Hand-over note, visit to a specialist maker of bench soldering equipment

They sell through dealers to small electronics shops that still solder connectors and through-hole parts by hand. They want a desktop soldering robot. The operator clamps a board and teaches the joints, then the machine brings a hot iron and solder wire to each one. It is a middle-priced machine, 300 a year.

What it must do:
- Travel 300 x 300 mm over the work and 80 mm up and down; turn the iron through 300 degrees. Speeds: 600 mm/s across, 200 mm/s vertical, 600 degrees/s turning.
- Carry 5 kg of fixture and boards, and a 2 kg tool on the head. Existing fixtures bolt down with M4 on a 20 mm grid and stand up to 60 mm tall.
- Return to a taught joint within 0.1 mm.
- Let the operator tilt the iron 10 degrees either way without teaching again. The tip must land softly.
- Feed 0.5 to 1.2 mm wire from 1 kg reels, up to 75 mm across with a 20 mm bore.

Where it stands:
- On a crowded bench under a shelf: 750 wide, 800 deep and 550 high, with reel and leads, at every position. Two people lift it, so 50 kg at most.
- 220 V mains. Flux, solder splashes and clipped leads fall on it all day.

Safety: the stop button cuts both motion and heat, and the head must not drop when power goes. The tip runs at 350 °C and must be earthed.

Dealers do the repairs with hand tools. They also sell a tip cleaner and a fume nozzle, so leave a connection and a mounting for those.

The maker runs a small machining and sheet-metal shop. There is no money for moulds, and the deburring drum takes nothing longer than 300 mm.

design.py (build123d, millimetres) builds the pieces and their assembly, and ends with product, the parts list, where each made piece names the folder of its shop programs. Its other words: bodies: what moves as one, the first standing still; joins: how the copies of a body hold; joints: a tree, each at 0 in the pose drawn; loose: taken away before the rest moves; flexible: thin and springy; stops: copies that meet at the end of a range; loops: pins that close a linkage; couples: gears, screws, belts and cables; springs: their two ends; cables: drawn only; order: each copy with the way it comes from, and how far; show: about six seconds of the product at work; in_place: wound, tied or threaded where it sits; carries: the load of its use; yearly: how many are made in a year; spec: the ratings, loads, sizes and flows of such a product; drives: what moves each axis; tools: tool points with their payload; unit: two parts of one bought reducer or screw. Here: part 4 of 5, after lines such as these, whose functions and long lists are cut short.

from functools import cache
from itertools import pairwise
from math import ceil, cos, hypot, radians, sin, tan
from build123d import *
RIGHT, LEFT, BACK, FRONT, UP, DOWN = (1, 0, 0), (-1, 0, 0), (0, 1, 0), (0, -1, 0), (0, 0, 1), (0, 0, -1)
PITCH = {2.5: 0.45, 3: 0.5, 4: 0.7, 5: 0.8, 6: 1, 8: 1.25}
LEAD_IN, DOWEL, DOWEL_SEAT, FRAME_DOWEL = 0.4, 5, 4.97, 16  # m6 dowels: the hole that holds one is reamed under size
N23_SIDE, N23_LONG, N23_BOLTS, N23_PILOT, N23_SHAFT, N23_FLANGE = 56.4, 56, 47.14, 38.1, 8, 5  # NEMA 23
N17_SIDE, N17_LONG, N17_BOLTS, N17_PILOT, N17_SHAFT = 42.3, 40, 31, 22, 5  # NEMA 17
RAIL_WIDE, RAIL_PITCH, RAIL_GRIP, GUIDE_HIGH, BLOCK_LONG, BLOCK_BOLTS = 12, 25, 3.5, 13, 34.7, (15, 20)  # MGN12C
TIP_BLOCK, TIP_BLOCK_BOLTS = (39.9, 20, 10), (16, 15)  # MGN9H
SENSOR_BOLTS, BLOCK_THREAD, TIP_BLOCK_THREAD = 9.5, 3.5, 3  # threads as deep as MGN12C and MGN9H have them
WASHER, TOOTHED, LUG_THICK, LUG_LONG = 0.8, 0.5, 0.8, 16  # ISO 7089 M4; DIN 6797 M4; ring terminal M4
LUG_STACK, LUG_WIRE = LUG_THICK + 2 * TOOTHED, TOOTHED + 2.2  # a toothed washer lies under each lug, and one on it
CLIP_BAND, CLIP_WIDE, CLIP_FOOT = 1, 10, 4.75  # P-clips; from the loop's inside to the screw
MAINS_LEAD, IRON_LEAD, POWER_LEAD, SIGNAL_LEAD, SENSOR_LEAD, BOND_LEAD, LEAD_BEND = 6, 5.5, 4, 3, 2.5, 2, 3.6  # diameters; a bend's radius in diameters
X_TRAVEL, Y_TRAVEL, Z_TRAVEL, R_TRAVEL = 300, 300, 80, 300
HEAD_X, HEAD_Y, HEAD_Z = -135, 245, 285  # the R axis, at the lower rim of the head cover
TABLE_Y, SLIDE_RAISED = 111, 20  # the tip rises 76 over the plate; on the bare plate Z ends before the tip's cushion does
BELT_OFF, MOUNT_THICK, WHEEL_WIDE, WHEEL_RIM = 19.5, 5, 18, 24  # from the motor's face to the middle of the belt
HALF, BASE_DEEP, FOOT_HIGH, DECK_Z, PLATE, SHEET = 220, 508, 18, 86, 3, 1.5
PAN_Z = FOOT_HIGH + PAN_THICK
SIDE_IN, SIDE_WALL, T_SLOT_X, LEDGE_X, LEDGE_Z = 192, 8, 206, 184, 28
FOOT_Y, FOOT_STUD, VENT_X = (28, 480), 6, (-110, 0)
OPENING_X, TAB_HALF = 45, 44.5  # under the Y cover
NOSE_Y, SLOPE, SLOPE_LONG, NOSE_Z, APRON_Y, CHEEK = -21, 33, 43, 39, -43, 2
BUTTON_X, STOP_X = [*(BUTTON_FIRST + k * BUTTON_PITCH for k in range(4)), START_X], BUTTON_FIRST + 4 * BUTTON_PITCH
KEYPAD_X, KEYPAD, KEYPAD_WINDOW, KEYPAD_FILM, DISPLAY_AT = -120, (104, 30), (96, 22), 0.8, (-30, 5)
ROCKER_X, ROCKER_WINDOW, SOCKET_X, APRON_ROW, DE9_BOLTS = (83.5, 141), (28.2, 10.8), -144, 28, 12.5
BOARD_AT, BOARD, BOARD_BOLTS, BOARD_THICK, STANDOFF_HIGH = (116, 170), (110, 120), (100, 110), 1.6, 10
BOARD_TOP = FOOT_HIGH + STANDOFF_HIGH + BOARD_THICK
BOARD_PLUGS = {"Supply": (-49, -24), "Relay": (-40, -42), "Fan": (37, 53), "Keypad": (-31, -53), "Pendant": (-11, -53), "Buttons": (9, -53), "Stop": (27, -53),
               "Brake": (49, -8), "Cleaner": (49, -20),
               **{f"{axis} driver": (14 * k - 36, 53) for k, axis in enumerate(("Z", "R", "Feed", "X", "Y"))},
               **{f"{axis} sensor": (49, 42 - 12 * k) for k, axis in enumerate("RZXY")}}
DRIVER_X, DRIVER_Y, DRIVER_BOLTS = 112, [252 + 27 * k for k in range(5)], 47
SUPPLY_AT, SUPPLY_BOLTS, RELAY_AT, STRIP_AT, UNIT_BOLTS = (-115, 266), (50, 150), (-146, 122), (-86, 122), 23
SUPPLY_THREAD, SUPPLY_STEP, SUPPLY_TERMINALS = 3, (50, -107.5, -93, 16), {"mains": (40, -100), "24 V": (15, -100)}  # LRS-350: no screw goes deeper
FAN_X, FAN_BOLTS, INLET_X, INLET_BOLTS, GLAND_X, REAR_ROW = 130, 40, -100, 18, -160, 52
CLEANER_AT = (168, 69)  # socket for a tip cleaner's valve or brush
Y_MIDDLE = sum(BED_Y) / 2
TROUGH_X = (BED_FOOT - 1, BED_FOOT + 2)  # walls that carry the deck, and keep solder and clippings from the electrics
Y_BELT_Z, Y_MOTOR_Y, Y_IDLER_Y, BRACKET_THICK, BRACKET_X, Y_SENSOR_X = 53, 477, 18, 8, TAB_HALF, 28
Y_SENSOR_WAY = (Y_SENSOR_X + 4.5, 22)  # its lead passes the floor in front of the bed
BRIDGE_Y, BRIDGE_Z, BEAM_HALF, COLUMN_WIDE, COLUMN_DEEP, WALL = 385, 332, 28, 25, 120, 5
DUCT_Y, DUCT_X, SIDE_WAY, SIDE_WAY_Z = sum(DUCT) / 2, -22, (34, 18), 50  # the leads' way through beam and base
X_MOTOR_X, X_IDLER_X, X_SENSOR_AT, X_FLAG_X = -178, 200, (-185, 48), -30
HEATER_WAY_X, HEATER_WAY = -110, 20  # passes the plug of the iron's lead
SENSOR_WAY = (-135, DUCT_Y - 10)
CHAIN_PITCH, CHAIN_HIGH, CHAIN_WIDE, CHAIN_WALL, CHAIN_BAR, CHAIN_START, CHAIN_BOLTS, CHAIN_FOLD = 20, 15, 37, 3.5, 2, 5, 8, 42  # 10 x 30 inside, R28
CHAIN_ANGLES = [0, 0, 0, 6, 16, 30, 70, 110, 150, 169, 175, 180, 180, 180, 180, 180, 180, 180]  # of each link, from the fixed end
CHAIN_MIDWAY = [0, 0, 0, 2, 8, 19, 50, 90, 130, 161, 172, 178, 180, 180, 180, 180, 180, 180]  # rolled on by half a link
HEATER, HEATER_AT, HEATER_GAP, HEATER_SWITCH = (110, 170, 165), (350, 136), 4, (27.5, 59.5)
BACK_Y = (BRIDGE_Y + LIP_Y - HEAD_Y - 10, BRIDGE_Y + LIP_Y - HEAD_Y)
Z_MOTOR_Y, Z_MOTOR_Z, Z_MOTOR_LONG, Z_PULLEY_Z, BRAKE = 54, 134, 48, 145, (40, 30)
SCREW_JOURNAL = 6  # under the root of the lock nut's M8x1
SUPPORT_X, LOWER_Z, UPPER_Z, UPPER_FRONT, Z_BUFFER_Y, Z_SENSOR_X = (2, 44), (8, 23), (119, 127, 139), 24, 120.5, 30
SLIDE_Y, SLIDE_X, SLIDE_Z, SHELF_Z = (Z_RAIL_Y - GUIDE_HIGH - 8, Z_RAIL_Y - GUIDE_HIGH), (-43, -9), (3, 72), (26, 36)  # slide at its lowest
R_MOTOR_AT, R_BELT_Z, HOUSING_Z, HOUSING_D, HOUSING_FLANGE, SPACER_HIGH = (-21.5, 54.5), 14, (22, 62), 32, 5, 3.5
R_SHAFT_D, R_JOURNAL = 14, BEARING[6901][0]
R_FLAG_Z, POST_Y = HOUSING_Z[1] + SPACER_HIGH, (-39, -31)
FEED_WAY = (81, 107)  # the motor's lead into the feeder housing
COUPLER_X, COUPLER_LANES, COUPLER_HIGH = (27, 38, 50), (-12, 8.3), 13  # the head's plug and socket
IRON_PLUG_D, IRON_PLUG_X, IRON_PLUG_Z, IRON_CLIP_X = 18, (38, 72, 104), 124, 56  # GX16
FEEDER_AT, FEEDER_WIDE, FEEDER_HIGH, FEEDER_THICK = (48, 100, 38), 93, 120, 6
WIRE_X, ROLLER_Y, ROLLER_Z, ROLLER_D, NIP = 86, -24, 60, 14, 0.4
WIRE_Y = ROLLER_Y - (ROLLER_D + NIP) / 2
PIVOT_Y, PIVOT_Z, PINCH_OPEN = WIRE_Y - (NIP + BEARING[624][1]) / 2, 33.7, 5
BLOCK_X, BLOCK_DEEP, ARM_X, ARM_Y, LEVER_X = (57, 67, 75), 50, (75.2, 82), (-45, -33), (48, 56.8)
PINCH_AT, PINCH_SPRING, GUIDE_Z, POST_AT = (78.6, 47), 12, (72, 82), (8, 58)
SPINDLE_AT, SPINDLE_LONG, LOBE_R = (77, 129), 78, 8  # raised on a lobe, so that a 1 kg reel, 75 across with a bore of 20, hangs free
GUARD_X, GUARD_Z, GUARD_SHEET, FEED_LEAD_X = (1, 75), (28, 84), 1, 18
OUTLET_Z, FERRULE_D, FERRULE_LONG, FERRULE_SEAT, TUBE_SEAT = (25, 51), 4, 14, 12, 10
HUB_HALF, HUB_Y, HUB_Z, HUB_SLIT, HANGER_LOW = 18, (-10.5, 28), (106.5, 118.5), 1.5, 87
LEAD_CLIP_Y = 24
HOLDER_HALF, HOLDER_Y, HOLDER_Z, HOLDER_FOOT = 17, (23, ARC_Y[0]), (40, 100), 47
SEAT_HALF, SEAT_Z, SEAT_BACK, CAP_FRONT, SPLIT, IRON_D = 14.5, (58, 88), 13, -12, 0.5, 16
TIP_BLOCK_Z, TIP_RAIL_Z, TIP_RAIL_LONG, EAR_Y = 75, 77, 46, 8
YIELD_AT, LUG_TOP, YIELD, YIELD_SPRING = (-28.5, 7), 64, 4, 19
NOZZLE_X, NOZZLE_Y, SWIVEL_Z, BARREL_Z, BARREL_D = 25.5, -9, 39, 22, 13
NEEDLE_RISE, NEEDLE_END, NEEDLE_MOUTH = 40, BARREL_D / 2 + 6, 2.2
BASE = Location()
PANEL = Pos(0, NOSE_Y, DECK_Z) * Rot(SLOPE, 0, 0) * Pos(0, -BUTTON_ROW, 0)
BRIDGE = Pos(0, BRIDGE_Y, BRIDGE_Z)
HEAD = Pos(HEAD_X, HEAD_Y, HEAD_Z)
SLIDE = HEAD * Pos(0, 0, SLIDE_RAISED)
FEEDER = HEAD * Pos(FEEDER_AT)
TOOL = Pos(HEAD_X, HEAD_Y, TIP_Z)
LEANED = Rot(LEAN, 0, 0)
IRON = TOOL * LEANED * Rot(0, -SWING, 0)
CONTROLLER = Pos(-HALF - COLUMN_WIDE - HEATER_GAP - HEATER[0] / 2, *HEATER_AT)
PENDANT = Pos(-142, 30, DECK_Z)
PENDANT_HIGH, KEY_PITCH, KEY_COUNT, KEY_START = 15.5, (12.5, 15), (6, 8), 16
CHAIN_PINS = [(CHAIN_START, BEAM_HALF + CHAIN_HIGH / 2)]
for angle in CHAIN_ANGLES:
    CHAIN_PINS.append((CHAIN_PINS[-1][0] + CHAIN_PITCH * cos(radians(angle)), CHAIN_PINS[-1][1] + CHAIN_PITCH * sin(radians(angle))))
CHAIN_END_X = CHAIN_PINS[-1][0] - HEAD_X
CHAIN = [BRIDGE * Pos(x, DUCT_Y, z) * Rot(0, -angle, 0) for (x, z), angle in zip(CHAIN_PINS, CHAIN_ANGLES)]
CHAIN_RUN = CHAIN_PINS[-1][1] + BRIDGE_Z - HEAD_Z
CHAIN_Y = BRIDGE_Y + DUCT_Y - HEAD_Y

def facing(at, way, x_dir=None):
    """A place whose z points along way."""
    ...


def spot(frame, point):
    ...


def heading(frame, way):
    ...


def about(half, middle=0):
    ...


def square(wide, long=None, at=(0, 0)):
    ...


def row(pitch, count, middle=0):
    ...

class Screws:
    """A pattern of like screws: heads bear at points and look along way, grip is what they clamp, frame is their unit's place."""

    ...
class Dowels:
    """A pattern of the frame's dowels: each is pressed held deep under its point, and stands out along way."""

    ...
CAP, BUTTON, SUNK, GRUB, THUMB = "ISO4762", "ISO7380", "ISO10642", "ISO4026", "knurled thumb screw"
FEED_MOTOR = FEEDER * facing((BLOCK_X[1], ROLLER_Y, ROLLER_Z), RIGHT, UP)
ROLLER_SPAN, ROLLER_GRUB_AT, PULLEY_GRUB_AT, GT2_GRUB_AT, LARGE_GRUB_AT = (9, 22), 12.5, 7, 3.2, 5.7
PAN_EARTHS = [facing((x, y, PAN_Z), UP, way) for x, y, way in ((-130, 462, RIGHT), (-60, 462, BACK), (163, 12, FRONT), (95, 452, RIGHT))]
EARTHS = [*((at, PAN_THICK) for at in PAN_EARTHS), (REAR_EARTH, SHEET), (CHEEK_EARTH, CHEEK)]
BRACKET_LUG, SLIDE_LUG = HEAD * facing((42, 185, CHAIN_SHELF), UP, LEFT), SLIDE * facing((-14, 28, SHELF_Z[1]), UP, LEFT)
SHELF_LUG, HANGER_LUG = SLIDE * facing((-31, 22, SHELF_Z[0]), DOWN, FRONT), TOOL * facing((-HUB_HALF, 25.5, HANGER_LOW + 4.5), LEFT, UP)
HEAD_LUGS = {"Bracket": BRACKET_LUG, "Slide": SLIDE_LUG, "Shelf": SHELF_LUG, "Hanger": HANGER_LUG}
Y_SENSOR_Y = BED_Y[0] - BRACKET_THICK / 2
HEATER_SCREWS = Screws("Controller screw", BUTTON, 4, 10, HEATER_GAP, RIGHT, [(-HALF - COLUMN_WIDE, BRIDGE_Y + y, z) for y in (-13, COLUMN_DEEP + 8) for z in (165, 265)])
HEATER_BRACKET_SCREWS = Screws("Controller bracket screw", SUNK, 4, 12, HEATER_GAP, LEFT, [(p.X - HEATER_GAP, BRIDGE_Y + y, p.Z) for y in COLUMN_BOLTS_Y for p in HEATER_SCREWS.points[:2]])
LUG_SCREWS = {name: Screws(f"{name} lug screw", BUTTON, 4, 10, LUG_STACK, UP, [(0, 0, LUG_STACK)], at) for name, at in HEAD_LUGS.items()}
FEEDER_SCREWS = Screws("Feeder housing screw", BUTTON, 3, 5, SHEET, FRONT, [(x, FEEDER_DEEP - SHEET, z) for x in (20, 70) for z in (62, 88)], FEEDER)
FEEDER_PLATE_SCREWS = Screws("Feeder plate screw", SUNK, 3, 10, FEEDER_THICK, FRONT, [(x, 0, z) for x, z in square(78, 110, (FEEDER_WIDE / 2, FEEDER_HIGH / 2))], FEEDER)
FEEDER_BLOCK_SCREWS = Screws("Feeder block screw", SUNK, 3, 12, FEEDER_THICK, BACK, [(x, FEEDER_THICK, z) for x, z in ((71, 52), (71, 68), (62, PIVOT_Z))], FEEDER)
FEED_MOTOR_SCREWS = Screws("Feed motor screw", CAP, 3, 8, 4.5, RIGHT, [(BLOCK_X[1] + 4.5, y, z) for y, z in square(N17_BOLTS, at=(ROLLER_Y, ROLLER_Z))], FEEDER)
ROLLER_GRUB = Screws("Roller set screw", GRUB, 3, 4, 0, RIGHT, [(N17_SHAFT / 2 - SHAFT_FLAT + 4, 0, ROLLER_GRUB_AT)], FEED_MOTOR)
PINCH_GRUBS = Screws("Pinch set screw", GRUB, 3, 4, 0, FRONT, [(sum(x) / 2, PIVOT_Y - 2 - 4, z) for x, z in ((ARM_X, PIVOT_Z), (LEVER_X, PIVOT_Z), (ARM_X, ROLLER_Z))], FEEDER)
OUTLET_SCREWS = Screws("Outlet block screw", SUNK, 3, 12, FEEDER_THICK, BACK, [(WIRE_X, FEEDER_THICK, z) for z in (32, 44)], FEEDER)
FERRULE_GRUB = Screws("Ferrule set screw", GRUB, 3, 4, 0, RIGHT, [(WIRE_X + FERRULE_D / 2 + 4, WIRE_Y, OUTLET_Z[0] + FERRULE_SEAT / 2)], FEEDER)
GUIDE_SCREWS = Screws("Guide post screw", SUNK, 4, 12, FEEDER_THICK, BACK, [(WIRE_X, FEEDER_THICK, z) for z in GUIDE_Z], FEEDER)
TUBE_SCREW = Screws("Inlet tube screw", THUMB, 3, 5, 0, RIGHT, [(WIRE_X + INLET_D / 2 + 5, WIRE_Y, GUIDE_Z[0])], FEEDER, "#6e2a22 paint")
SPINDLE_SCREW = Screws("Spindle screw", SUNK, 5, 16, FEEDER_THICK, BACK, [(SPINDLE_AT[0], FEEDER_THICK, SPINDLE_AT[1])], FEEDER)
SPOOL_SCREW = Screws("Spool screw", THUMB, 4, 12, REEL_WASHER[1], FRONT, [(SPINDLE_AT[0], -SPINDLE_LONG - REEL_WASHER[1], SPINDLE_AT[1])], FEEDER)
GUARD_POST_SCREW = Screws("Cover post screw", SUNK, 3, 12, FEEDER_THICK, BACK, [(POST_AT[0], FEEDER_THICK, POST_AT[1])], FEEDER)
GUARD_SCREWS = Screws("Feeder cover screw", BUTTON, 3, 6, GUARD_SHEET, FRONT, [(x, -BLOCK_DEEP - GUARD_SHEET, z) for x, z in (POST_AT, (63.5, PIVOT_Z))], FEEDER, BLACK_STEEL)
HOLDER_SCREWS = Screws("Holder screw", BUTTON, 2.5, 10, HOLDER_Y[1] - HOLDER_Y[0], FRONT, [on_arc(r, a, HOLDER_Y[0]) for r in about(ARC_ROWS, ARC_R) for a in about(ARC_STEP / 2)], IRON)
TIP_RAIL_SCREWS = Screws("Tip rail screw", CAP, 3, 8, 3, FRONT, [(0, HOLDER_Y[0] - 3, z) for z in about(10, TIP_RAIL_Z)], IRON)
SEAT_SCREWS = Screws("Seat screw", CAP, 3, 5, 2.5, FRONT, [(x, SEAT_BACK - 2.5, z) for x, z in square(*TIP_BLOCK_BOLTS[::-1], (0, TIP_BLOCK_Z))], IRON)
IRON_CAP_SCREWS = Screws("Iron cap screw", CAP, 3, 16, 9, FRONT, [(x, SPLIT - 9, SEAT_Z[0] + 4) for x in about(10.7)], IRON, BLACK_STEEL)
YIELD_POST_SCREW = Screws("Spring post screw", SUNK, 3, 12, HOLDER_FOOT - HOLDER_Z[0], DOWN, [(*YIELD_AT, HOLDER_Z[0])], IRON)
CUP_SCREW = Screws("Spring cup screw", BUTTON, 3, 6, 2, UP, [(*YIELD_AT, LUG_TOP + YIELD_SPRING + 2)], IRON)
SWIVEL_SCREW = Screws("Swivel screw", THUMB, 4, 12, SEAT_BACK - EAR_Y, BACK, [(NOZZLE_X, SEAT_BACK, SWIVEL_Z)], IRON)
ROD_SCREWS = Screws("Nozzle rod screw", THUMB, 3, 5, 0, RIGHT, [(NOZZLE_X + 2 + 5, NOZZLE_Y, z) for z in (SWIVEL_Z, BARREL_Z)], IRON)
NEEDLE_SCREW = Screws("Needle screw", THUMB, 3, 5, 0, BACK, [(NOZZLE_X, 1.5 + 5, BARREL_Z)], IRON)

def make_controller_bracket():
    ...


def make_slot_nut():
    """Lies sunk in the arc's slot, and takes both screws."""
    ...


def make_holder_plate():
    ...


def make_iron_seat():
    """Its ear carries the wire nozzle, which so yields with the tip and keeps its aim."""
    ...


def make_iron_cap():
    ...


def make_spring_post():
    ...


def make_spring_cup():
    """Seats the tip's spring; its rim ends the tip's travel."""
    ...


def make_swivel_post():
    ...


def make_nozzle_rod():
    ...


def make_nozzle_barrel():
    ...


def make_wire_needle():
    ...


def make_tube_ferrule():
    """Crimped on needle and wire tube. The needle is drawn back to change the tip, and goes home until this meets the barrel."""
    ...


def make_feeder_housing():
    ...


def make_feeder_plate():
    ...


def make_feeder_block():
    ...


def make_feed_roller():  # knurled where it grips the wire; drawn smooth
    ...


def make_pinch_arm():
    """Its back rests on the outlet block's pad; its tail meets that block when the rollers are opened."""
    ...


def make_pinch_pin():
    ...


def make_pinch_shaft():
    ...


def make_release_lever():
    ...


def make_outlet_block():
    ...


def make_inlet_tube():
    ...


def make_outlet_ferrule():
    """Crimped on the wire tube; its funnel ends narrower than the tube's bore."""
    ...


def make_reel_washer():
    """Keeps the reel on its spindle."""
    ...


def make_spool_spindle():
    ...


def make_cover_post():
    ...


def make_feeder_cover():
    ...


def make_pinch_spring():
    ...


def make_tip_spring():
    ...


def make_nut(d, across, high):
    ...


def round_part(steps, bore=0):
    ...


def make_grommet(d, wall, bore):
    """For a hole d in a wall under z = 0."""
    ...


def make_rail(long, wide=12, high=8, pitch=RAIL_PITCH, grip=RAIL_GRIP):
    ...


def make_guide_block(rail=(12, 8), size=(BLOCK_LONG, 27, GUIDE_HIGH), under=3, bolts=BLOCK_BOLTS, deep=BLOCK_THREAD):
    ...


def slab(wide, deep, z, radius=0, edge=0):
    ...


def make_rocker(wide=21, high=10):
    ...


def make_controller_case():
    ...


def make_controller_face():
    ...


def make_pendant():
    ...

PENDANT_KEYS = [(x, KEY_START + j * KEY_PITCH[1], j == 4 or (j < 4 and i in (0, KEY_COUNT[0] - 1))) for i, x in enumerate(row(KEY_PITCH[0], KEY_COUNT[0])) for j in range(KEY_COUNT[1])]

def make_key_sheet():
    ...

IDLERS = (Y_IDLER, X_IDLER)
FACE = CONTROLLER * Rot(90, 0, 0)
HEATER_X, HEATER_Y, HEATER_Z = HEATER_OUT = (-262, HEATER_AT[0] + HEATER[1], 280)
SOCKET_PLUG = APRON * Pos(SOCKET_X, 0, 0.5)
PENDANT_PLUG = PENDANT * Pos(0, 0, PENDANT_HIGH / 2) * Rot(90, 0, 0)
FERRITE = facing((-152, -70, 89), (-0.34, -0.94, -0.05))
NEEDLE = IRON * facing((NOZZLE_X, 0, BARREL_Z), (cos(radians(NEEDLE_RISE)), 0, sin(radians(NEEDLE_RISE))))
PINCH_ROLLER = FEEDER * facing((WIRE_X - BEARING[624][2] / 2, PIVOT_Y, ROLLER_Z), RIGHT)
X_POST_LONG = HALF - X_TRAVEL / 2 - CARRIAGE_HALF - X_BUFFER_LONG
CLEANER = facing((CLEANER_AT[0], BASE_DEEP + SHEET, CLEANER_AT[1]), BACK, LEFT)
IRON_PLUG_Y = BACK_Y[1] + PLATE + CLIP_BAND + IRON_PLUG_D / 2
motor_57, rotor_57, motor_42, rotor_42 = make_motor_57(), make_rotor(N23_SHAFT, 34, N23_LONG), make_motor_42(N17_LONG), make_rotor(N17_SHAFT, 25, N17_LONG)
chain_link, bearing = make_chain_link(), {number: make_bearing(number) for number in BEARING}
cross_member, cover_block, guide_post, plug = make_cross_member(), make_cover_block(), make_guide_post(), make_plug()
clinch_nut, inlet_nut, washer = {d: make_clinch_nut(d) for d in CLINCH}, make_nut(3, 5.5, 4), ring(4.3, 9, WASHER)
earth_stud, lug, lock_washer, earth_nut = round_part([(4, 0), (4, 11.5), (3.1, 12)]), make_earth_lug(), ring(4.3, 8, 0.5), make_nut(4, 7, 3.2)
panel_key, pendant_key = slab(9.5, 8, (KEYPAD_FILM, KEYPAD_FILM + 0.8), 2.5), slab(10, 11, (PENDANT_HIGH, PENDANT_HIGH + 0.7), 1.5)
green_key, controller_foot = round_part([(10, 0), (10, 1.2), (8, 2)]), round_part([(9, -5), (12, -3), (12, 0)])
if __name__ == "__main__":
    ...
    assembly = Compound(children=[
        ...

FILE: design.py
        TOOL * LEANED * make_slot_nut(),  # Slot nut-1
        *[at * Pos(0, 0, TOOTHED) * lug for at in HEAD_LUGS.values()],  # Holder earth lug
        *[at * Pos(0, 0, z) * lock_washer for at in HEAD_LUGS.values() for z in (0, TOOTHED + LUG_THICK)],  # Head lock washer
        *LUG_SCREWS["Bracket"].copies(),  # Bracket lug screw
        *LUG_SCREWS["Slide"].copies(),  # Slide lug screw
        *LUG_SCREWS["Shelf"].copies(),  # Shelf lug screw
        *LUG_SCREWS["Hanger"].copies(),  # Hanger lug screw
        IRON * make_holder_plate(),  # Holder plate-1
        *HOLDER_SCREWS.copies(),  # Holder screw
        IRON * facing((0, HOLDER_Y[0], TIP_RAIL_Z), FRONT, UP) * make_rail(TIP_RAIL_LONG, 9, 6.5, 20, TIP_RAIL_SCREWS.grip),  # Tip rail-1
        *TIP_RAIL_SCREWS.copies(),  # Tip rail screw
        IRON * facing((0, HOLDER_Y[0], TIP_BLOCK_Z), FRONT, UP) * make_guide_block((9, 6.5), TIP_BLOCK, 2, TIP_BLOCK_BOLTS, TIP_BLOCK_THREAD),  # Tip guide block-1
        IRON * make_iron_seat(),  # Iron seat-1
        *SEAT_SCREWS.copies(),  # Seat screw
        IRON * make_iron_cap(),  # Iron cap-1
        *IRON_CAP_SCREWS.copies(),  # Iron cap screw
        IRON * round_part([(12.5, 18), (12.5, 48), (IRON_D, 50), (IRON_D, SEAT_Z[1]), (17.5, SEAT_Z[1]), (17.5, 104), (15, 105), (15, 120), (11, 123)]),  # Soldering iron-1
        IRON * Pos(0, 0, 11) * make_nut(5, 14, 7),  # Tip nut-1
        IRON * round_part([(1.2, 0), (5, 6), (5, 18)]),  # Soldering tip-1
        IRON * Pos(YIELD_AT) * make_spring_post(),  # Spring post-1
        *YIELD_POST_SCREW.copies(),  # Spring post screw
        IRON * Pos(*YIELD_AT, LUG_TOP) * make_tip_spring(),  # Tip spring-1
        IRON * Pos(YIELD_AT) * make_spring_cup(),  # Spring cup-1
        *CUP_SCREW.copies(),  # Spring cup screw
        IRON * facing((NOZZLE_X, EAR_Y, SWIVEL_Z), FRONT, RIGHT) * make_swivel_post(),  # Swivel post-1
        *SWIVEL_SCREW.copies(),  # Swivel screw
        IRON * Pos(NOZZLE_X, NOZZLE_Y, BARREL_Z - 7) * make_nozzle_rod(),  # Nozzle rod-1
        IRON * facing((NOZZLE_X, 0, BARREL_Z), FRONT, RIGHT) * make_nozzle_barrel(),  # Nozzle barrel-1
        *ROD_SCREWS.copies(),  # Nozzle rod screw
        NEEDLE * make_wire_needle(),  # Wire needle-1
        *NEEDLE_SCREW.copies(),  # Needle screw
        NEEDLE * Pos(0, 0, BARREL_D / 2) * make_tube_ferrule(),  # Tube ferrule-1

        FEEDER * make_feeder_housing(),  # Feeder housing-1
        *FEEDER_SCREWS.copies(),  # Feeder housing screw
        HEAD * facing((FEED_WAY[0], BACK_Y[1] + PLATE, FEED_WAY[1]), BACK) * make_grommet(9, PLATE + SHEET, 6),  # Feeder grommet-1
        FEEDER * facing((FEED_LEAD_X, 0, ROLLER_Z), FRONT) * make_grommet(9, FEEDER_THICK, 6),  # Motor grommet-1
        FEEDER * make_feeder_plate(),  # Feeder plate-1
        *FEEDER_PLATE_SCREWS.copies(),  # Feeder plate screw
        *FEEDER_PLATE_SCREWS.nuts(clinch_nut[3], SHEET),  # Feeder plate nut
        FEEDER * make_feeder_block(),  # Feeder block-1
        *FEEDER_BLOCK_SCREWS.copies(),  # Feeder block screw
        FEED_MOTOR * motor_42,  # Feed motor-1
        FEED_MOTOR * rotor_42,  # Feed rotor-1
        *FEED_MOTOR_SCREWS.copies(),  # Feed motor screw
        FEED_MOTOR * make_feed_roller(),  # Feed roller-1
        *ROLLER_GRUB.copies(),  # Roller set screw
        FEEDER * make_pinch_arm(),  # Pinch arm-1
        PINCH_ROLLER * make_pinch_pin(),  # Pinch pin-1
        PINCH_ROLLER * bearing[624][0],  # Pinch bearing inner-1
        PINCH_ROLLER * bearing[624][1],  # Pinch bearing outer-1
        FEEDER * facing((LEVER_X[0], PIVOT_Y, PIVOT_Z), RIGHT, FRONT) * make_pinch_shaft(),  # Pinch shaft-1
        FEEDER * make_release_lever(),  # Release lever-1
        *PINCH_GRUBS.copies(),  # Pinch set screw
        FEEDER * facing((PINCH_AT[0], ARM_Y[0], PINCH_AT[1]), FRONT) * make_pinch_spring(),  # Pinch spring-1
        FEEDER * facing((PINCH_AT[0], ARM_Y[0] - PINCH_SPRING, PINCH_AT[1]), FRONT) * round_part([(3, -30), (3, 0), (6.5, 0), (6.5, 3)]),  # Pinch screw-1
        FEEDER * make_outlet_block(),  # Outlet block-1
        *OUTLET_SCREWS.copies(),  # Outlet block screw
        FEEDER * Pos(WIRE_X, WIRE_Y, OUTLET_Z[0] + FERRULE_SEAT) * make_outlet_ferrule(),  # Outlet ferrule-1
        *FERRULE_GRUB.copies(),  # Ferrule set screw
        *[FEEDER * facing((WIRE_X, 0, z), FRONT, RIGHT) * guide_post for z in GUIDE_Z],  # Guide post
        *GUIDE_SCREWS.copies(),  # Guide post screw
        FEEDER * Pos(WIRE_X, WIRE_Y, 0) * make_inlet_tube(),  # Inlet tube-1
        *TUBE_SCREW.copies(),  # Inlet tube screw
        FEEDER * facing((SPINDLE_AT[0], 0, SPINDLE_AT[1]), FRONT) * make_spool_spindle(),  # Spool spindle-1
        *SPINDLE_SCREW.copies(),  # Spindle screw
        FEEDER * facing((SPINDLE_AT[0], -SPINDLE_LONG, SPINDLE_AT[1]), FRONT) * make_reel_washer(),  # Reel washer-1
        *SPOOL_SCREW.copies(),  # Spool screw
        FEEDER * facing((POST_AT[0], 0, POST_AT[1]), FRONT) * make_cover_post(),  # Cover post-1
        *GUARD_POST_SCREW.copies(),  # Cover post screw
        FEEDER * make_feeder_cover(),  # Feeder cover-1
        *GUARD_SCREWS.copies(),  # Feeder cover screw

        CONTROLLER * make_controller_bracket(),  # Controller bracket-1
        *HEATER_BRACKET_SCREWS.copies(),  # Controller bracket screw
        *HEATER_SCREWS.copies(),  # Controller screw
        CONTROLLER * make_controller_case(),  # Heater controller-1
        CONTROLLER * make_controller_face(),  # Controller face-1
        FACE * Pos(0, 128, 0) * slab(50, 18, (0.6, 1)),  # Controller display-1
        *[FACE * Pos(x, 105.5, 0) * green_key for x in row(19, 3)],  # Controller key
        FACE * Pos(*HEATER_SWITCH, -1.4) * make_rocker(17, 12),  # Controller switch-1
        *[CONTROLLER * Pos(x, y, 0) * controller_foot for x, y in square(94, 140, (0, HEATER[1] / 2))],  # Controller foot
        facing(HEATER_OUT, BACK) * round_part([(IRON_PLUG_D, 0), (IRON_PLUG_D, 10), (15, 10), (15, 20), (9, 30)]),  # Controller plug-1
        PENDANT * make_pendant(),  # Pendant-1
        PENDANT * make_key_sheet(),  # Pendant key sheet-1
        PENDANT * Pos(0, 183, 0) * slab(112, 74, (PENDANT_HIGH - 1, PENDANT_HIGH - 0.2), 3),  # Pendant screen-1
        *[PENDANT * Pos(x, y, 0) * pendant_key for x, y, capped in PENDANT_KEYS if capped],  # Pendant key
        *[at * plug for at in (SOCKET_PLUG, PENDANT_PLUG)],  # Pendant plug
        FERRITE * round_part([(10, 0), (17, 4), (17, 27), (10, 31)], 6),  # Ferrite sleeve-1
    ])


# ================================================================ product
def some(name, *numbers):
    return [f"{name}-{k}" for k in numbers]


def every(name, count):
    return some(name, *range(1, count + 1))


def named(*items):
    """Copy names from screw patterns, lists of copies, and names of single pieces."""
    lists = [i.names if isinstance(i, (Screws, Dowels)) else i if isinstance(i, list) else [i if i[-1].isdigit() or i[0] == "@" else f"{i}-1"] for i in items]
    return [name for names in lists for name in names]


def rings(bearing, k=1):
    return [f"{bearing} bearing inner-{k}", f"{bearing} bearing outer-{k}"]


def put(way, travel, *items, frame=BASE):
    return {"put": named(*items), "from": heading(frame, way), "travel": travel}


def laid(*items):
    return {"put": named(*items), "in_place": "threaded"}


def steps(*items):
    lists = [[i.step()] if isinstance(i, Screws) else i if isinstance(i, list) else [i] for i in items]
    return [step for each in lists for step in each]


def unit(name, way, travel, first, *items, frame=BASE):
    """A group that is built aside, and the step that fits it."""
    return [{"group": name, "steps": steps({"put": named(first)}, *items)}, put(way, travel, f"@{name}", frame=frame)]


def thread(d, start, end, male=False, pitch=None):
    return {"male": male, "d": d, "pitch": pitch or PITCH[d], "from": tuple(start), "to": tuple(end)}


def stud(d, z, pitch=None):
    return [thread(d, (0, 0, z[0]), (0, 0, z[1]), True, pitch)]


def sockets(d, places, z, pitch=None):
    return [thread(d, (x, y, z[0]), (x, y, z[1]), pitch=pitch) for x, y in places]


def made(material, finish, *names):
    return {name: {"folder": name.lower().replace(" ", "_"), "material": material, "finish": finish} for name in names}


def bought(what, finish, material, grams, threads=()):
    return {"bought": what, "finish": finish, "material": material, "grams": grams, **({"threads": list(threads)} if threads else {})}


def idler_steps(k, way, travel):
    at = IDLERS[k - 1]
    return unit(f"idler {k}", way, travel, f"Idler-{k}", put(DOWN, 10, rings("Idler", 2 * k - 1), frame=at), put(UP, 15, f"Idler sleeve-{k}", frame=at),
                put(UP, 10, rings("Idler", 2 * k), frame=at), put(UP, 30, f"Idler pin-{k}", frame=at), put(DOWN, 10, f"Idler spacer-{k}", frame=at)) + [put(DOWN, 35, f"Idler washer-{k}", frame=at)]


def lug_steps(at, lug, washer, k):
    return [put(UP, 15, copy, frame=at) for copy in (f"{washer}-{2 * k - 1}", f"{lug}-{k}", f"{washer}-{2 * k}")]


def earth_steps(k):
    at = EARTHS[k - 1][0]
    return [put(DOWN, 15, f"Earth stud-{k}", frame=at), *lug_steps(at, "Earth lug", "Earth lock washer", k), put(UP, 15, f"Earth nut-{k}", frame=at)]


def bond_steps(name):
    return [*lug_steps(HEAD_LUGS[name], "Holder earth lug", "Head lock washer", list(HEAD_LUGS).index(name) + 1), LUG_SCREWS[name].step()]


def bond(name):
    return [copy for step in bond_steps(name) for copy in step["put"]]


def deck_steps(k, s):
    """A deck half leaves by lifting its outer edge, sliding out from under the saddle, and passing forward under the plate."""
    return [{"put": [f"Deck-{k}"], "turn": {"at": (s * OPENING_X, 0, DECK_Z - PLATE), "axis": (0, -s, 0), "angle": 1.5}, "path": [(s * 26, 0, 0.7), (0, 0, 16), (0, -600, 0)]}]


def motor_steps(axis, pulley, grub, way, travel):
    return unit(f"{axis} drive", way, travel, named(f"{axis} motor", f"{axis} rotor"), put(UP, 30, pulley, frame=grub.frame), grub)


def belt_steps(axis, pulleys, way, travel):
    """An endless belt does not pass over the flanges: both pulleys are laid in it, and go onto their shafts together."""
    return unit(f"{axis} belt drive", way, travel, named(*pulleys), laid(f"{axis} belt"))


def hinge(name, on, at, moves=None, **more):
    return {"name": name, "type": "hinge", "on": on, "moves": moves or name, "at": spot(at, (0, 0, 0)), "axis": heading(at, UP), **more}


WHITE, GREY, ANODISED, BRIGHT, BLACK, RUBBER = "#ecebe6 paint", "#c4c4c6 paint", "aluminium", "stainless steel", "black plastic", "black rubber"
GUIDE_Y, GUIDE_X = "linear guide MGN12C, 400 mm rail with two blocks (Y)", "linear guide MGN12C, 425 mm rail with two blocks (X)"
GUIDE_Z, GUIDE_TIP = "linear guide MGN12C, 155 mm rail with two blocks", "linear guide MGN9H, 46 mm rail with one block"
STEPPER_57, STEPPER_40 = "stepper motor NEMA 23 x 56, 1.2 N m, 24 V 2.8 A", "stepper motor NEMA 17 x 40, 0.4 N m, 24 V 1.5 A"
STEPPER_48 = "stepper motor NEMA 17 x 48, 0.55 N m, 24 V 1.7 A, with power-off brake 0.25 N m"
SUPPLY_UNIT, COUPLER_UNIT, IRON_COUPLER = "power supply LRS-350-24, 220 V to 24 V 350 W, with terminal cover", "keyed latching connector pair, 24 ways, 5 A", "keyed in-line connector pair GX16, 5 ways, 5 A"
BALL_SCREW, IRON_UNIT = "ball screw 1210 with flanged nut, ends machined", "soldering iron 48 V 150 W, high frequency, with temperature sensor"
HEATER_UNIT, PENDANT_UNIT = "soldering temperature controller 220 V 150 W, with thermostat and thermal fuse", "teach pendant 5 V 2 W, RS422"
KEYPAD_UNIT, STOP_UNIT, ROCKER_UNIT = "self-adhesive keypad with program display, 5 V 0.5 W", "emergency stop switch 22 mm, two opening contacts", "rocker switch KCD3 250 V 15 A"
BLOCK_THREADS, N17_THREADS = sockets(3, square(*BLOCK_BOLTS), (GUIDE_HIGH, GUIDE_HIGH - BLOCK_THREAD)), sockets(3, square(N17_BOLTS), (0, -4.5))
PATTERNS = [s for v in list(globals().values()) for s in (v.values() if isinstance(v, dict) else [v])]
ALL_SCREWS, ALL_DOWELS = ([s for s in PATTERNS if isinstance(s, kind)] for kind in (Screws, Dowels))
PENDANT_CAPS = sum(capped for *_, capped in PENDANT_KEYS)
X_RANGE, Y_RANGE = about(X_TRAVEL / 2, -HEAD_X), about(Y_TRAVEL / 2, Y_MIDDLE - TABLE_Y)
Z_RANGE = (-SLIDE_RAISED, Z_TRAVEL - SLIDE_RAISED)
OUT_OF_CHANNEL = [(0, 80, 0), (0, 0, 40)]  # along the Y bed past the guide blocks, then up


# ---------------------------------------------------------------- cable chain: each half hangs on its own end, and they meet in the bend
LINKS = ["frame", *(f"link {k}" for k in range(1, len(CHAIN_ANGLES) - 1)), "head"]
CHAIN_BENDS, MIDWAY_BENDS = ([0, *(b - a for a, b in pairwise(angles))] for angles in (CHAIN_ANGLES, CHAIN_MIDWAY))
CLOSING_PIN, FOLLOWING_PINS = 9, (7, 9, 11)


def chain_hinge(k):
    on, moves, way = (k - 1, k, FRONT) if k < CLOSING_PIN else (k, k - 1, BACK)
    return hinge(f"chain {k}", LINKS[on], CHAIN[k] * facing((0, 0, 0), way), LINKS[moves], range=(-CHAIN_BENDS[k], CHAIN_FOLD - CHAIN_BENDS[k]), limp=True)


def traverse(start, end, seconds):
    """Moves from one (x, y, r) to another; the chain rolls on by a link for every two pitches of x."""
    count, moves = abs(end[0] - start[0]) // CHAIN_PITCH, []
    for step in range(1, count + 1):
        x, y, r = (a + (b - a) * step / count for a, b in zip(start, end))
        links, midway = divmod(round(x / CHAIN_PITCH), 2)
        rolled = [0] * links + (MIDWAY_BENDS if midway else CHAIN_BENDS)
        chain = {f"chain {k}": rolled[k] - CHAIN_BENDS[k] for k in range(1, len(LINKS)) if k not in FOLLOWING_PINS}
        moves.append({"move": {"x": x, "y": y, "r": r, **chain}, "seconds": seconds / count, "steady": True})
    return moves


# ---------------------------------------------------------------- leads
MOTOR_LEAD = {"Z": 3.5, "R": 3.5, "Feed": 3.5, "X": 4, "Y": 4}
LANE = {"X sensor": -11, "Z sensor": -8, "Earth": -8, "R sensor": -5, "Brake": -5, "Z": -1.5, "R": 2.5, "Feed": 6.5, "X": 11.2, "Iron": 11.2}  # across duct and chain
LAYER = {"Earth": 3, "Brake": 3}  # these lie on the others, toward the outside of the chain's bend
IRON_RISE = (DUCT_X - 12, DUCT_X + 8)  # the thick lead climbs out of the duct at a slant, which leaves room for both its bends
DUCT_RUN, TOP_RUN, BOARD_RUN, TERMINAL_Z = -6, DECK_Z - PLATE - 3.5, 56, PAN_Z + 40
TERMINAL_Y = {axis: y - 7 for axis, y in zip(MOTOR_LEAD, DRIVER_Y)}
GREY_LEAD, RED_LEAD, EARTH_LEAD, WIRE_TUBE = "#9b9a92 rubber", "#b8322c rubber", "#8fb02e rubber", "#f4f4f0 plastic"


def on(body, frame, *points):
    return [(body, Vector(spot(frame, p))) for p in points]


def fixed(*points):
    return on("frame", BASE, *points)


def laid_along(d, corners):
    """Straight runs between corners, joined by bends."""
    ways = [(b - a).normalized() for (_, a), (_, b) in zip(corners, corners[1:])]
    through = [(*corners[0], ways[0])]
    for (body, p), a, b in zip(corners[1:], ways, ways[1:]):
        reach = LEAD_BEND * d * tan(radians(a.get_angle(b) / 2))
        through += [(body, p - a * reach, a), (body, p + b * reach, b)]
    return through + [(*corners[-1], ways[-1])]


def hanging(points):
    """A smooth curve through points."""
    places = [p for _, p in points]
    return [(body, p, (b - a).normalized()) for (body, p), a, b in zip(points, places[:1] + places, places[1:] + places[-1:])]


def cable(d, finish, *stretches):
    """Each stretch is a list of corners, or of points with their directions."""
    through = [point for s in stretches for point in (s if len(s[0]) == 3 else laid_along(d, s))]
    return {"d": d, "finish": finish, "through": [[body, tuple(p), tuple(way)] for body, p, way in through]}


def from_board(plug, shift=0, high=BOARD_RUN):
    x, y = BOARD_AT[0] + BOARD_PLUGS[plug][0] + shift, BOARD_AT[1] + BOARD_PLUGS[plug][1]
    return fixed((x, y, BOARD_TOP + 2), (x, y, high))


def to_console(plug, shift, high, *points):
    start = from_board(plug, shift)
    return start + fixed((start[0][1].X, 0, high), *points)


def to_bridge(name, start=None):
    """From its driver or the board along the base, up the right column and into the beam's duct."""
    x, y, layer = LEDGE_X - 6 - LANE[name], BRIDGE_Y + DUCT_Y + LANE[name], LAYER.get(name, 0)
    if not start:
        start = from_board(name, high=BOARD_RUN - layer) if name in BOARD_PLUGS else fixed((DRIVER_X + 30, TERMINAL_Y[name], TERMINAL_Z + 2.2))
        last = start[-1][1]
        start += fixed((x, last.Y, last.Z))
    return start + fixed((x, y, SIDE_WAY_Z - layer), (HALF + 10 + layer, y, SIDE_WAY_Z - layer), (HALF + 10 + layer, y, BRIDGE_Z + DUCT_RUN + layer))


def through_chain(name, before, *after):
    """Out of the duct's roof and through every link: to the head's socket, or on along corners."""
    lane, layer = LANE[name], LAYER.get(name, 0)
    x, y, z = DUCT_X + layer, DUCT_Y + lane, CHAIN_PINS[0][1] - layer
    rise = [(IRON_RISE[0], y, 0), (IRON_RISE[1], y, z)] if name == "Iron" else [(x, y, DUCT_RUN + layer), (x, y, z)]
    return (before + on("frame", BRIDGE, *rise, (CHAIN_START, y, z)),
            [(body, Vector(spot(at, (CHAIN_PITCH / 2, lane, -layer))), Vector(heading(at, RIGHT))) for body, at in zip(LINKS, CHAIN)],
            on("head", HEAD, *((end, CHAIN_Y + lane, CHAIN_RUN + layer) for end in (CHAIN_END_X, after[0][0] if after else COUPLER_X[2])), *after))


def from_plug(name, *corners):
    """From the head's plug along corners in the head."""
    return on("head", HEAD, *((x, CHAIN_Y + LANE[name], CHAIN_RUN + LAYER.get(name, 0)) for x in (COUPLER_X[0], corners[0][0])), *corners)


def in_feeder(*points):
    return [spot(Pos(FEEDER_AT), p) for p in points]


def behind_panel(x, deep):
    return spot(PANEL, (x, 0, -deep - 12)), spot(PANEL, (x, 0, -deep))


def at_lug(at, body="frame", *beyond):
    return on(body, at, *((LUG_LONG + x, 0, LUG_WIRE) for x in (0, *beyond)))


def between(a, b, high):
    """A bridge of wire from one terminal to another."""
    return fixed(a, (*a[:2], high), (*b[:2], high), b)


ROCKER_Y, RELAY_Y, CROSSING_Y = APRON_Y + 25, RELAY_AT[1] - 9, BOARD_AT[1] + BOARD_PLUGS["Supply"][1]
SUPPLY_IN, SUPPLY_OUT = (spot(Pos(*SUPPLY_AT, PAN_Z), (*at, SUPPLY_STEP[3])) for at in SUPPLY_TERMINALS.values())
RELAY_Z, STRIP_Z, BESIDE_TROUGH = PAN_Z + 26, PAN_Z + 18, TROUGH_X[1] + 4
INLET_Y = BASE_DEEP + SHEET - 22
LOW_BOND = PAN_Z + LUG_WIRE
BOND_WAYS = [[(-60, BASE_DEEP - LUG_WIRE, LOW_BOND)], [(163, -22, LOW_BOND), (HALF - CHEEK - LUG_WIRE, -22, 32)]]
TUBE_LOOP = [(0, 303, 304), (-14, 262, 274), (-28, 195, 264), (-38, 138, 254)]

# The iron's lead arches to a clip on the hub, inside the circle that enters the head cover, and leaves the holder below the cover's rim at the top of Z.
# From there it hangs slack for the whole of Z and R, and passes in front of the reel
LEAD_CLIP_X = HUB_HALF + CLIP_BAND + IRON_LEAD / 2
ARCH = [(21, 17, 136), (13, -3, 146), (-1, -21, 139)]
LOOP = [(-22, 383, 453), (-44, 362, 461), (-57, 330, 460), (-57, 290, 453), (-47, 258, 438), (-23, 248, 417), (-11, 248, 392), (-13, 253, 364), (-8, 260, 336), (2, 268, 300), (0, 276, 262)]

CABLES = [
    cable(MAINS_LEAD, RUBBER, fixed((INLET_X, INLET_Y, 60), (INLET_X, 466, 60), (-BESIDE_TROUGH, 432, 60), (-BESIDE_TROUGH, 22, 60), (-20, 22, APRON_ROW), (ROCKER_X[0], 22, APRON_ROW), (ROCKER_X[0], ROCKER_Y, APRON_ROW))),
    cable(MAINS_LEAD, RUBBER, fixed((ROCKER_X[0] - 7, ROCKER_Y, APRON_ROW), (ROCKER_X[0] - 7, 14, APRON_ROW), (-28, 14, APRON_ROW), (SUPPLY_IN[0], 14, 74), (*SUPPLY_IN[:2], 74), SUPPLY_IN)),
    cable(POWER_LEAD, RUBBER, fixed(*((x, y, APRON_ROW) for x, y in ((ROCKER_X[0] + 7, ROCKER_Y), (ROCKER_X[0] + 7, 2), (ROCKER_X[1] - 7, 2), (ROCKER_X[1] - 7, ROCKER_Y))))),
    cable(MAINS_LEAD, RUBBER, fixed((ROCKER_X[1], ROCKER_Y, APRON_ROW), (ROCKER_X[1], 30, APRON_ROW), (-125, 30, APRON_ROW), (GLAND_X, 30, 72), (GLAND_X, RELAY_Y, 72), (GLAND_X, RELAY_Y, RELAY_Z))),
    cable(MAINS_LEAD, RUBBER, fixed((GLAND_X, RELAY_AT[1] + 13, 58), (GLAND_X, 420, 58), (GLAND_X, 470, REAR_ROW), (GLAND_X, 556, REAR_ROW), (HEATER_X, 556, REAR_ROW), (HEATER_X, 556, 160), (HEATER_X, HEATER_Y, 160))),
    cable(SIGNAL_LEAD, EARTH_LEAD, fixed((INLET_X + 8, INLET_Y, 44), (INLET_X + 8, PAN_EARTHS[0].position.Y, 44)) + at_lug(PAN_EARTHS[0], "frame", 10)[::-1]),
    *(cable(SENSOR_LEAD, EARTH_LEAD, at_lug(pan) + fixed(*way) + at_lug(panel)) for pan, (panel, _), way in zip(PAN_EARTHS[1:], EARTHS[len(PAN_EARTHS):], BOND_WAYS)),
    cable(POWER_LEAD, RED_LEAD, between(SUPPLY_OUT, (SUPPLY_OUT[0], RELAY_Y, STRIP_Z), 67)),
    cable(POWER_LEAD, RED_LEAD, between((-92, RELAY_Y, STRIP_Z), (-134, RELAY_Y, RELAY_Z), 72)),
    cable(POWER_LEAD, RED_LEAD, between((-84, RELAY_Y, STRIP_Z), (-84, CROSSING_Y, BOARD_TOP + 4), 66) + fixed((BOARD_AT[0] + BOARD_PLUGS["Supply"][0], CROSSING_Y, BOARD_TOP + 4))),
    cable(POWER_LEAD, RED_LEAD, between((-145, RELAY_Y, RELAY_Z), (-145, 152, 27), 70) + fixed((BESIDE_TROUGH, 152, 27), (BESIDE_TROUGH, 215, 27), (BESIDE_TROUGH, 215, TOP_RUN),
                                                                                           (73, TERMINAL_Y["Z"], TOP_RUN), (73, TERMINAL_Y["Z"], TERMINAL_Z))),
    *(cable(MOTOR_LEAD["Z"], RED_LEAD, between((73, a, TERMINAL_Z), (73, b, TERMINAL_Z), TOP_RUN)) for a, b in pairwise(TERMINAL_Y.values())),
    cable(SENSOR_LEAD, RED_LEAD, between((-153, RELAY_Y, RELAY_Z), (-153, 140, 26), 70) + fixed((0, 140, 26), (30, 128, 26), (BESIDE_TROUGH, 128, 26), (BESIDE_TROUGH, 128, BOARD_RUN)) + from_board("Relay")[::-1]),
    *(cable(SIGNAL_LEAD, GREY_LEAD, start + fixed(*((start[0][1].X, y, z) for z in (TOP_RUN, TERMINAL_Z))))
      for axis, y in TERMINAL_Y.items() for start in [from_board(f"{axis} driver", high=TOP_RUN)]),
    *(cable(SENSOR_LEAD, GREY_LEAD, to_console("Buttons", shift, 42, *behind_panel(x, 32))) for x, shift in zip(BUTTON_X, row(SENSOR_LEAD, 5))),
    *(cable(SIGNAL_LEAD, GREY_LEAD, to_console("Stop", shift, 38, *behind_panel(STOP_X + shift, 38))) for shift in about(2.5)),
    cable(SIGNAL_LEAD, GREY_LEAD, to_console("Keypad", 0, 56, (-70, 0, 56), *behind_panel(KEYPAD_X, 12))),
    cable(SIGNAL_LEAD, GREY_LEAD, to_console("Pendant", 0, 50, (-70, 0, 50), (SOCKET_X, -8, APRON_ROW), (SOCKET_X, APRON_Y + 14, APRON_ROW))),
    *(cable(1.5, finish, from_board("Fan", shift, TOP_RUN) + fixed(*((FAN_X + 23 + shift, y, z) for y, z in ((455, TOP_RUN), (480, 66), (BASE_DEEP - 10, 66)))))
      for finish, shift in zip((RED_LEAD, RUBBER), about(1.25))),
    cable(MOTOR_LEAD["Y"], RUBBER, fixed(*((x, TERMINAL_Y["Y"], TERMINAL_Z + 2.2) for x in (DRIVER_X + 30, 162)), (162, Y_MOTOR_Y, Y_BELT_Z + 6), (BELT_OFF + N23_LONG, Y_MOTOR_Y, Y_BELT_Z + 6))),
    cable(SENSOR_LEAD, GREY_LEAD, from_board("Cleaner", high=CLEANER_AT[1]) + on("frame", CLEANER, (0, 0, -60), (0, 0, -14))),
    cable(SENSOR_LEAD, GREY_LEAD, from_board("Y sensor", high=66) + fixed((70, Y_SENSOR_WAY[1], 66), (*Y_SENSOR_WAY, 66), *((Y_SENSOR_WAY[0], y, DECK_Z + 12) for y in (Y_SENSOR_WAY[1], Y_SENSOR_Y - 3.5)))),
    cable(MOTOR_LEAD["X"], RUBBER, to_bridge("X") + on("frame", BRIDGE, (X_MOTOR_X + N23_SIDE / 2, DUCT_Y + LANE["X"], DUCT_RUN))),
    cable(SENSOR_LEAD, GREY_LEAD, to_bridge("X sensor") + on("frame", BRIDGE, *((*SENSOR_WAY, z) for z in (DUCT_RUN, BEAM_HALF + 12)), (X_SENSOR_AT[0] + 3.5, X_SENSOR_AT[1] + 5, BEAM_HALF + 5))),
    *(cable(MOTOR_LEAD[axis], RUBBER, *through_chain(axis, to_bridge(axis))) for axis in ("Z", "R", "Feed")),
    *(cable(SENSOR_LEAD, GREY_LEAD, *through_chain(name, to_bridge(name))) for name in ("Z sensor", "R sensor", "Brake")),
    cable(SENSOR_LEAD, EARTH_LEAD, *through_chain("Earth", to_bridge("Earth", at_lug(PAN_EARTHS[3], "frame", 30)))),
    cable(MOTOR_LEAD["Z"], RUBBER, from_plug("Z", (4.5, 112, 149), (-4, 92, 149), (-4, 84, 121.5), (12, Z_MOTOR_Y + N17_SIDE / 2, 121.5))),
    cable(SENSOR_LEAD, GREY_LEAD, from_plug("Z sensor", (10, 140, 149), (10, 38, 149), (Z_SENSOR_X, 21, 149), (Z_SENSOR_X, 21, Z_MOTOR_Z + 3.5))),
    cable(MOTOR_LEAD["R"], RUBBER, from_plug("R", (4.5, 16, 156), (-39, -36, 156), (-39, -36, SLIDE_RAISED + 35)),
          on("slide", SLIDE, (-39, 4, 35), (-39, 4, 66), (-35, R_MOTOR_AT[1] - N17_SIDE / 2, 66))),
    cable(SENSOR_LEAD, GREY_LEAD, from_plug("R sensor", (10, 140, 159), (10, 8, 159), (-33, 8, 159), (-33, 8, SLIDE_RAISED + 35)),
          on("slide", SLIDE, *((x, POST_Y[1] + 3, z) for x, z in ((-33, 35), (-33, R_FLAG_Z), (-3.5, R_FLAG_Z))))),
    cable(MOTOR_LEAD["Feed"], RUBBER, from_plug("Feed", *((x, CHAIN_Y + LANE["Feed"], FEED_WAY[1]) for x in (13, FEED_WAY[0])), (FEED_WAY[0], BACK_Y[1] - 6, FEED_WAY[1]),
                                                *in_feeder((FEED_LEAD_X, 11, ROLLER_Z), (FEED_LEAD_X, -12, ROLLER_Z), (BLOCK_X[1] - N17_LONG, -26, ROLLER_Z)))),
    cable(SENSOR_LEAD, EARTH_LEAD, from_plug("Earth", (16, 205, CHAIN_RUN)) + at_lug(BRACKET_LUG, "head", 10)[::-1]),
    cable(BOND_LEAD, EARTH_LEAD, at_lug(BRACKET_LUG, "head", 11) + on("head", HEAD, (10, 130, 154), (10, -14, 152), (-42.6, -14, 152), (-42.6, -14, SLIDE_RAISED + 22)),
          on("slide", SLIDE, (-42.6, 10, 22), (-42.6, 10, SHELF_Z[1] + LUG_WIRE)) + at_lug(SLIDE_LUG, "slide", 12.6)[::-1]),
    cable(IRON_LEAD, GREY_LEAD,
          *through_chain("Iron", fixed((HEATER_X, HEATER_Y + 30, HEATER_Z), (HEATER_X, 572, HEATER_Z), (HEATER_X, 572, BRIDGE_Z), (HEATER_WAY_X, 572, BRIDGE_Z), (HEATER_WAY_X, 464, BRIDGE_Z),
                                       (-83, 464, BRIDGE_Z), (-55, BRIDGE_Y + DUCT_Y + LANE["Iron"], BRIDGE_Z)), *((x, IRON_PLUG_Y, IRON_PLUG_Z) for x in (-4, IRON_PLUG_X[0])))),
    cable(IRON_LEAD, GREY_LEAD, on("head", HEAD, *((IRON_PLUG_X[2] + x, IRON_PLUG_Y, IRON_PLUG_Z + z) for x, z in ((0, 0), (21, 0), (21, 21)))),
          hanging(on("head", BASE, *LOOP) + on("slide", BASE, (-20, 278, 228), (-55, 274, 215))),
          on("spindle", TOOL, (50, LEAD_CLIP_Y + 3, 87), (LEAD_CLIP_X, LEAD_CLIP_Y, 87), (LEAD_CLIP_X, LEAD_CLIP_Y, HUB_Z[1])),
          hanging(on("spindle", TOOL, (LEAD_CLIP_X, LEAD_CLIP_Y, HUB_Z[1]), *ARCH) + on("iron", IRON, (0, 0, 123)))[1:-1], hanging(on("iron", IRON, (0, 0, 123.5), (0, 0, 123)))),
    cable(SIGNAL_LEAD, WIRE_TUBE, on("head", FEEDER, *((WIRE_X, WIRE_Y, z) for z in (OUTLET_Z[0] + FERRULE_SEAT - FERRULE_LONG + TUBE_SEAT, 20))),
          hanging(on("head", BASE, *TUBE_LOOP) + on("slide", BASE, (-47, 114, 231), (-56, 134, 207), (-65, 188, 194)) + on("iron", NEEDLE, (0, -8, 52), (0, 0, 28), (0, 0, NEEDLE_END)))),
    cable(SIGNAL_LEAD, RUBBER, hanging(at_lug(SHELF_LUG, "slide", 16) + on("slide", SLIDE, (-30, -28, 10), (-30, -23, -8), (-30, 0, -12), (-29, 19, -23), (-29, 24, -47)) + at_lug(HANGER_LUG, "spindle", 5)[::-1])),
    cable(MAINS_LEAD, RUBBER, hanging(on("pendant", PENDANT_PLUG, (0, 0, 42), (0, 0, 60))), on("pendant", FERRITE, (0, 0, 0), (0, 0, 31)),
          hanging(fixed((-172, -116, 77), (-194, -118, 62), (-226, -102, 44), (-241, -86, 26), (-222, -94, 17), (-186, -110, 20), (-157, -116, 27))),
          on("frame", SOCKET_PLUG, (0, 0, 54), (0, 0, 42))),
]

product = {
    "name": "Desktop soldering robot",
    "yearly": 300,
    "pieces": {
        **made("aluminium 6063-T6", ANODISED, "Left side member", "Right side member", "Y bed", "Left column", "Right column", "Bridge beam"),
        **made("aluminium 6061-T6", ANODISED, "Y motor bracket", "Y idler bracket", "Y stop block", "Saddle", "Y belt block", "Belt clamp", "Belt cap", "Fixture plate", "Cover block", "Left end cap",
               "Right end cap", "X carriage", "X tongue", "Z back plate", "Lower support", "Upper support", "Z slide", "R shelf", "R housing", "Sensor post", "Hub", "Hanger", "Arc",
               "Holder plate", "Iron seat", "Iron cap", "Spring cup", "Feeder plate", "Feeder block", "Pinch arm", "Outlet block", "Cover post"),
        **made("aluminium 6061-T6", WHITE, "Release lever"),
        **made("aluminium 5052-H32", ANODISED, "Bridge strip", "Controller bracket"),
        **made("mild steel S235", "zinc steel", "Cross member"),
        **made("mild steel S235", WHITE, "Bottom pan"),
        **made("steel DC01", WHITE, "Console", "Left cheek", "Right cheek", "Apron", "Rear panel", "Head cover", "Head side", "Head lid", "Feeder housing"),
        **made("structural steel S355", WHITE, "Y cover"),  # spans the whole deck, and is leant on
        **made("steel DC01", GREY, "Deck"),
        **made("steel DC01", "zinc steel", "Y flag", "X flag", "Z flag", "R flag", "Bearing retainer", "Chain bracket", "Slot nut"),
        **made("stainless steel 303", BRIGHT, "Idler pin", "Idler spacer", "Idler sleeve", "Screw spacer", "R shaft", "R spacer", "R sleeve", "Spring post", "Swivel post", "Nozzle rod", "Nozzle barrel",
               "Pinch pin", "Pinch shaft", "Guide post", "Spool spindle", "Outlet ferrule"),
        **made("stainless steel 304", BRIGHT, "Feeder cover", "Wire needle", "Inlet tube", "Tube ferrule"),
        **made("steel C45", "blackened steel", "Feed roller"),
        **made("spring steel", "steel", "Pinch spring", "Tip spring"),
        **made("acrylic", "clear", "Reel washer"),
        **made("FR4", "green plastic", "Motion board"),
        **{s.name: {"bought": f"{s.kind} M{s.d}x{s.long}", "finish": s.finish} for s in ALL_SCREWS if s.kind != THUMB},
        **{s.name: bought(f"{THUMB} M{s.d}x{s.long}", s.finish, "stainless steel 304", {3: 2, 4: 6}[s.d], stud(s.d, (0, -s.long))) for s in ALL_SCREWS if s.kind == THUMB},
        **{s.name: {"bought": f"ISO2338 {DOWEL}x{FRAME_DOWEL}"} for s in ALL_DOWELS},
        **{f"{name} bearing {part}": {"bought": f"BEARING {number}"} for name, number in (("Idler", 686), ("Lower", 686), ("Upper", 688), ("R", 6901), ("Pinch", 624)) for part in ("inner", "outer")},
        **{f"{axis} home sensor": bought("slotted photo sensor with lead, 5 mm slot, 24 V 0.5 W", BLACK, "PBT-GF30", 4) for axis in "XYZR"},
        **{f"{axis} rail": bought(guide, "steel", "steel", grams) for axis, guide, grams in (("Y", GUIDE_Y, 260), ("X", GUIDE_X, 276), ("Z", GUIDE_Z, 100), ("Tip", GUIDE_TIP, 17))},
        **{f"{axis} guide block": bought(guide, "steel", "steel", 34, BLOCK_THREADS) for axis, guide in zip("YXZ", (GUIDE_Y, GUIDE_X, GUIDE_Z))},
        "Tip guide block": bought(GUIDE_TIP, "steel", "steel", 26, sockets(3, square(*TIP_BLOCK_BOLTS), (10, 10 - TIP_BLOCK_THREAD))),
        **{f"{axis} motor": bought(STEPPER_57, "black paint", "steel", 480) for axis in "XY"},
        **{f"{axis} rotor": bought(STEPPER_57, "steel", "steel", 240) for axis in "XY"},
        **{f"{axis} motor": bought(STEPPER_40, "black paint", "steel", 210, N17_THREADS) for axis in ("R", "Feed")},
        **{f"{axis} rotor": bought(STEPPER_40, "steel", "steel", 75) for axis in ("R", "Feed")},
        "Z motor": bought(STEPPER_48, "black paint", "steel", 260, N17_THREADS),
        "Z rotor": bought(STEPPER_48, "steel", "steel", 100),
        "Z brake": bought(STEPPER_48, "black paint", "steel", 170),
        "Idler": bought("toothed idler pulley HTD 3M, 20 teeth, bored for two 686 bearings", ANODISED, "aluminium", 6),
        "Drive pulley": bought("timing pulley HTD 3M, 20 teeth, bore 8", ANODISED, "aluminium", 16, [thread(4, (9, 0, PULLEY_GRUB_AT), (4, 0, PULLEY_GRUB_AT))]),
        "Motor pulley": bought("timing pulley GT2, 20 teeth, bore 5", ANODISED, "aluminium", 6, [thread(3, (8, 0, GT2_GRUB_AT), (2.5, 0, GT2_GRUB_AT))]),
        "Screw pulley": bought("timing pulley GT2, 20 teeth, bore 6", ANODISED, "aluminium", 5, [thread(3, (8, 0, GT2_GRUB_AT), (SCREW_JOURNAL / 2, 0, GT2_GRUB_AT))]),
        "Large pulley": bought("timing pulley GT2, 60 teeth, bore 14", ANODISED, "aluminium", 32, [thread(4, (12.5, 0, LARGE_GRUB_AT), (R_SHAFT_D / 2, 0, LARGE_GRUB_AT))]),
        "Y belt": bought("timing belt HTD 3M x 15, open, 975 long", RUBBER, "rubber CR", 36),
        "X belt": bought("timing belt HTD 3M x 15, open, 813 long", RUBBER, "rubber CR", 30),
        "Z belt": bought("timing belt GT2 x 6, 132 long", RUBBER, "rubber CR", 1),
        "R belt": bought("timing belt GT2 x 6, 200 long", RUBBER, "rubber CR", 2),
        "Ball screw": bought(BALL_SCREW, "steel", "steel", 110, stud(8, (UPPER_Z[2], Z_PULLEY_Z), 1)),
        "Ball nut": bought(BALL_SCREW, "steel", "steel", 125),
        **{name: bought("cable chain 10 x 30, R28, pitch 20", BLACK, "PA6-GF30", 5) for name in ("Chain link", "Chain fixed end", "Chain moving end")},
        "Lock nut": {"bought": "ISO4035 M8x1"},
        "Standoff": {"bought": "STANDOFF M3x10"},
        "Earth stud": {"bought": "STUD M4x12"},
        "Head dowel": {"bought": "ISO2338 5x18"},
        "Shelf dowel": {"bought": "ISO2338 5x18"},
        "R stop pin": bought("hardened dowel pin ISO 8734, 5 x 40", "steel", "steel", 6),
        **{name: {"bought": f"CLINCH M{d}"} for name, d in (("Console nut", 4), ("Cover block nut", 4), ("Feeder plate nut", 3))},
        "Inlet nut": {"bought": "ISO10511 M3"},
        **{name: {"bought": "ISO7089 M4"} for name in ("Idler washer", "Supply washer")},
        "X stop post": bought("hexagon spacer M4 x 15, male and female", "zinc steel", "steel", 6, stud(4, (0, -6)) + sockets(4, [(0, 0)], (X_POST_LONG, X_POST_LONG - 8))),
        "Wave washer": {**bought("bearing preload wave washer 20 x 23.7, 65 N at 1.6 high", "steel", "spring steel", 0.3), "flexible": True},
        **{f"{name} lock washer": bought("toothed lock washer M4", "zinc steel", "steel", 0.15) for name in ("Earth", "Head", "Pan", "Supply")},
        "Earth nut": {"bought": "ISO4032 M4"},
        **{name: bought("ring terminal M4", "tin", "copper", 1) for name in ("Earth lug", "Holder earth lug")},
        "Y buffer": bought("polyurethane buffer 15 x 10, 90 Shore A, with M4 stud", RUBBER, "TPU", 3, stud(4, (0, -6))),
        "Z buffer": {"bought": "FOOT 8x3"},
        "X buffer": bought("polyurethane buffer 10 x 10, 90 Shore A, with M4 stud", RUBBER, "TPU", 2, stud(4, (0, -6))),
        "Foot": bought("rubber machine foot 32 x 18 with M6 stud", RUBBER, "rubber NR", 30, stud(FOOT_STUD, (0, 11))),
        "Pinch screw": bought("knurled screw M3x30", BRIGHT, "stainless steel 304", 2, stud(3, (0, -30))),
        "Push button": bought("metal push button switch 19 mm, 24 V", "#8f8a7e metal", "stainless steel 304", 22, stud(19, (0, -22), 1)),
        "Button nut": bought("panel nut M19x1", "steel", "brass", 3, sockets(19, [(0, 0)], (0, 3), 1)),
        "Stop switch": bought(STOP_UNIT, "#c8202c plastic", "PA6", 35, stud(22, (0, -14), 1)),
        "Stop mushroom": bought(STOP_UNIT, "#d42a35 plastic", "PA6", 6),
        "Stop nut": bought("panel nut M22x1", BLACK, "PA6", 2, sockets(22, [(0, 0)], (0, 4), 1)),
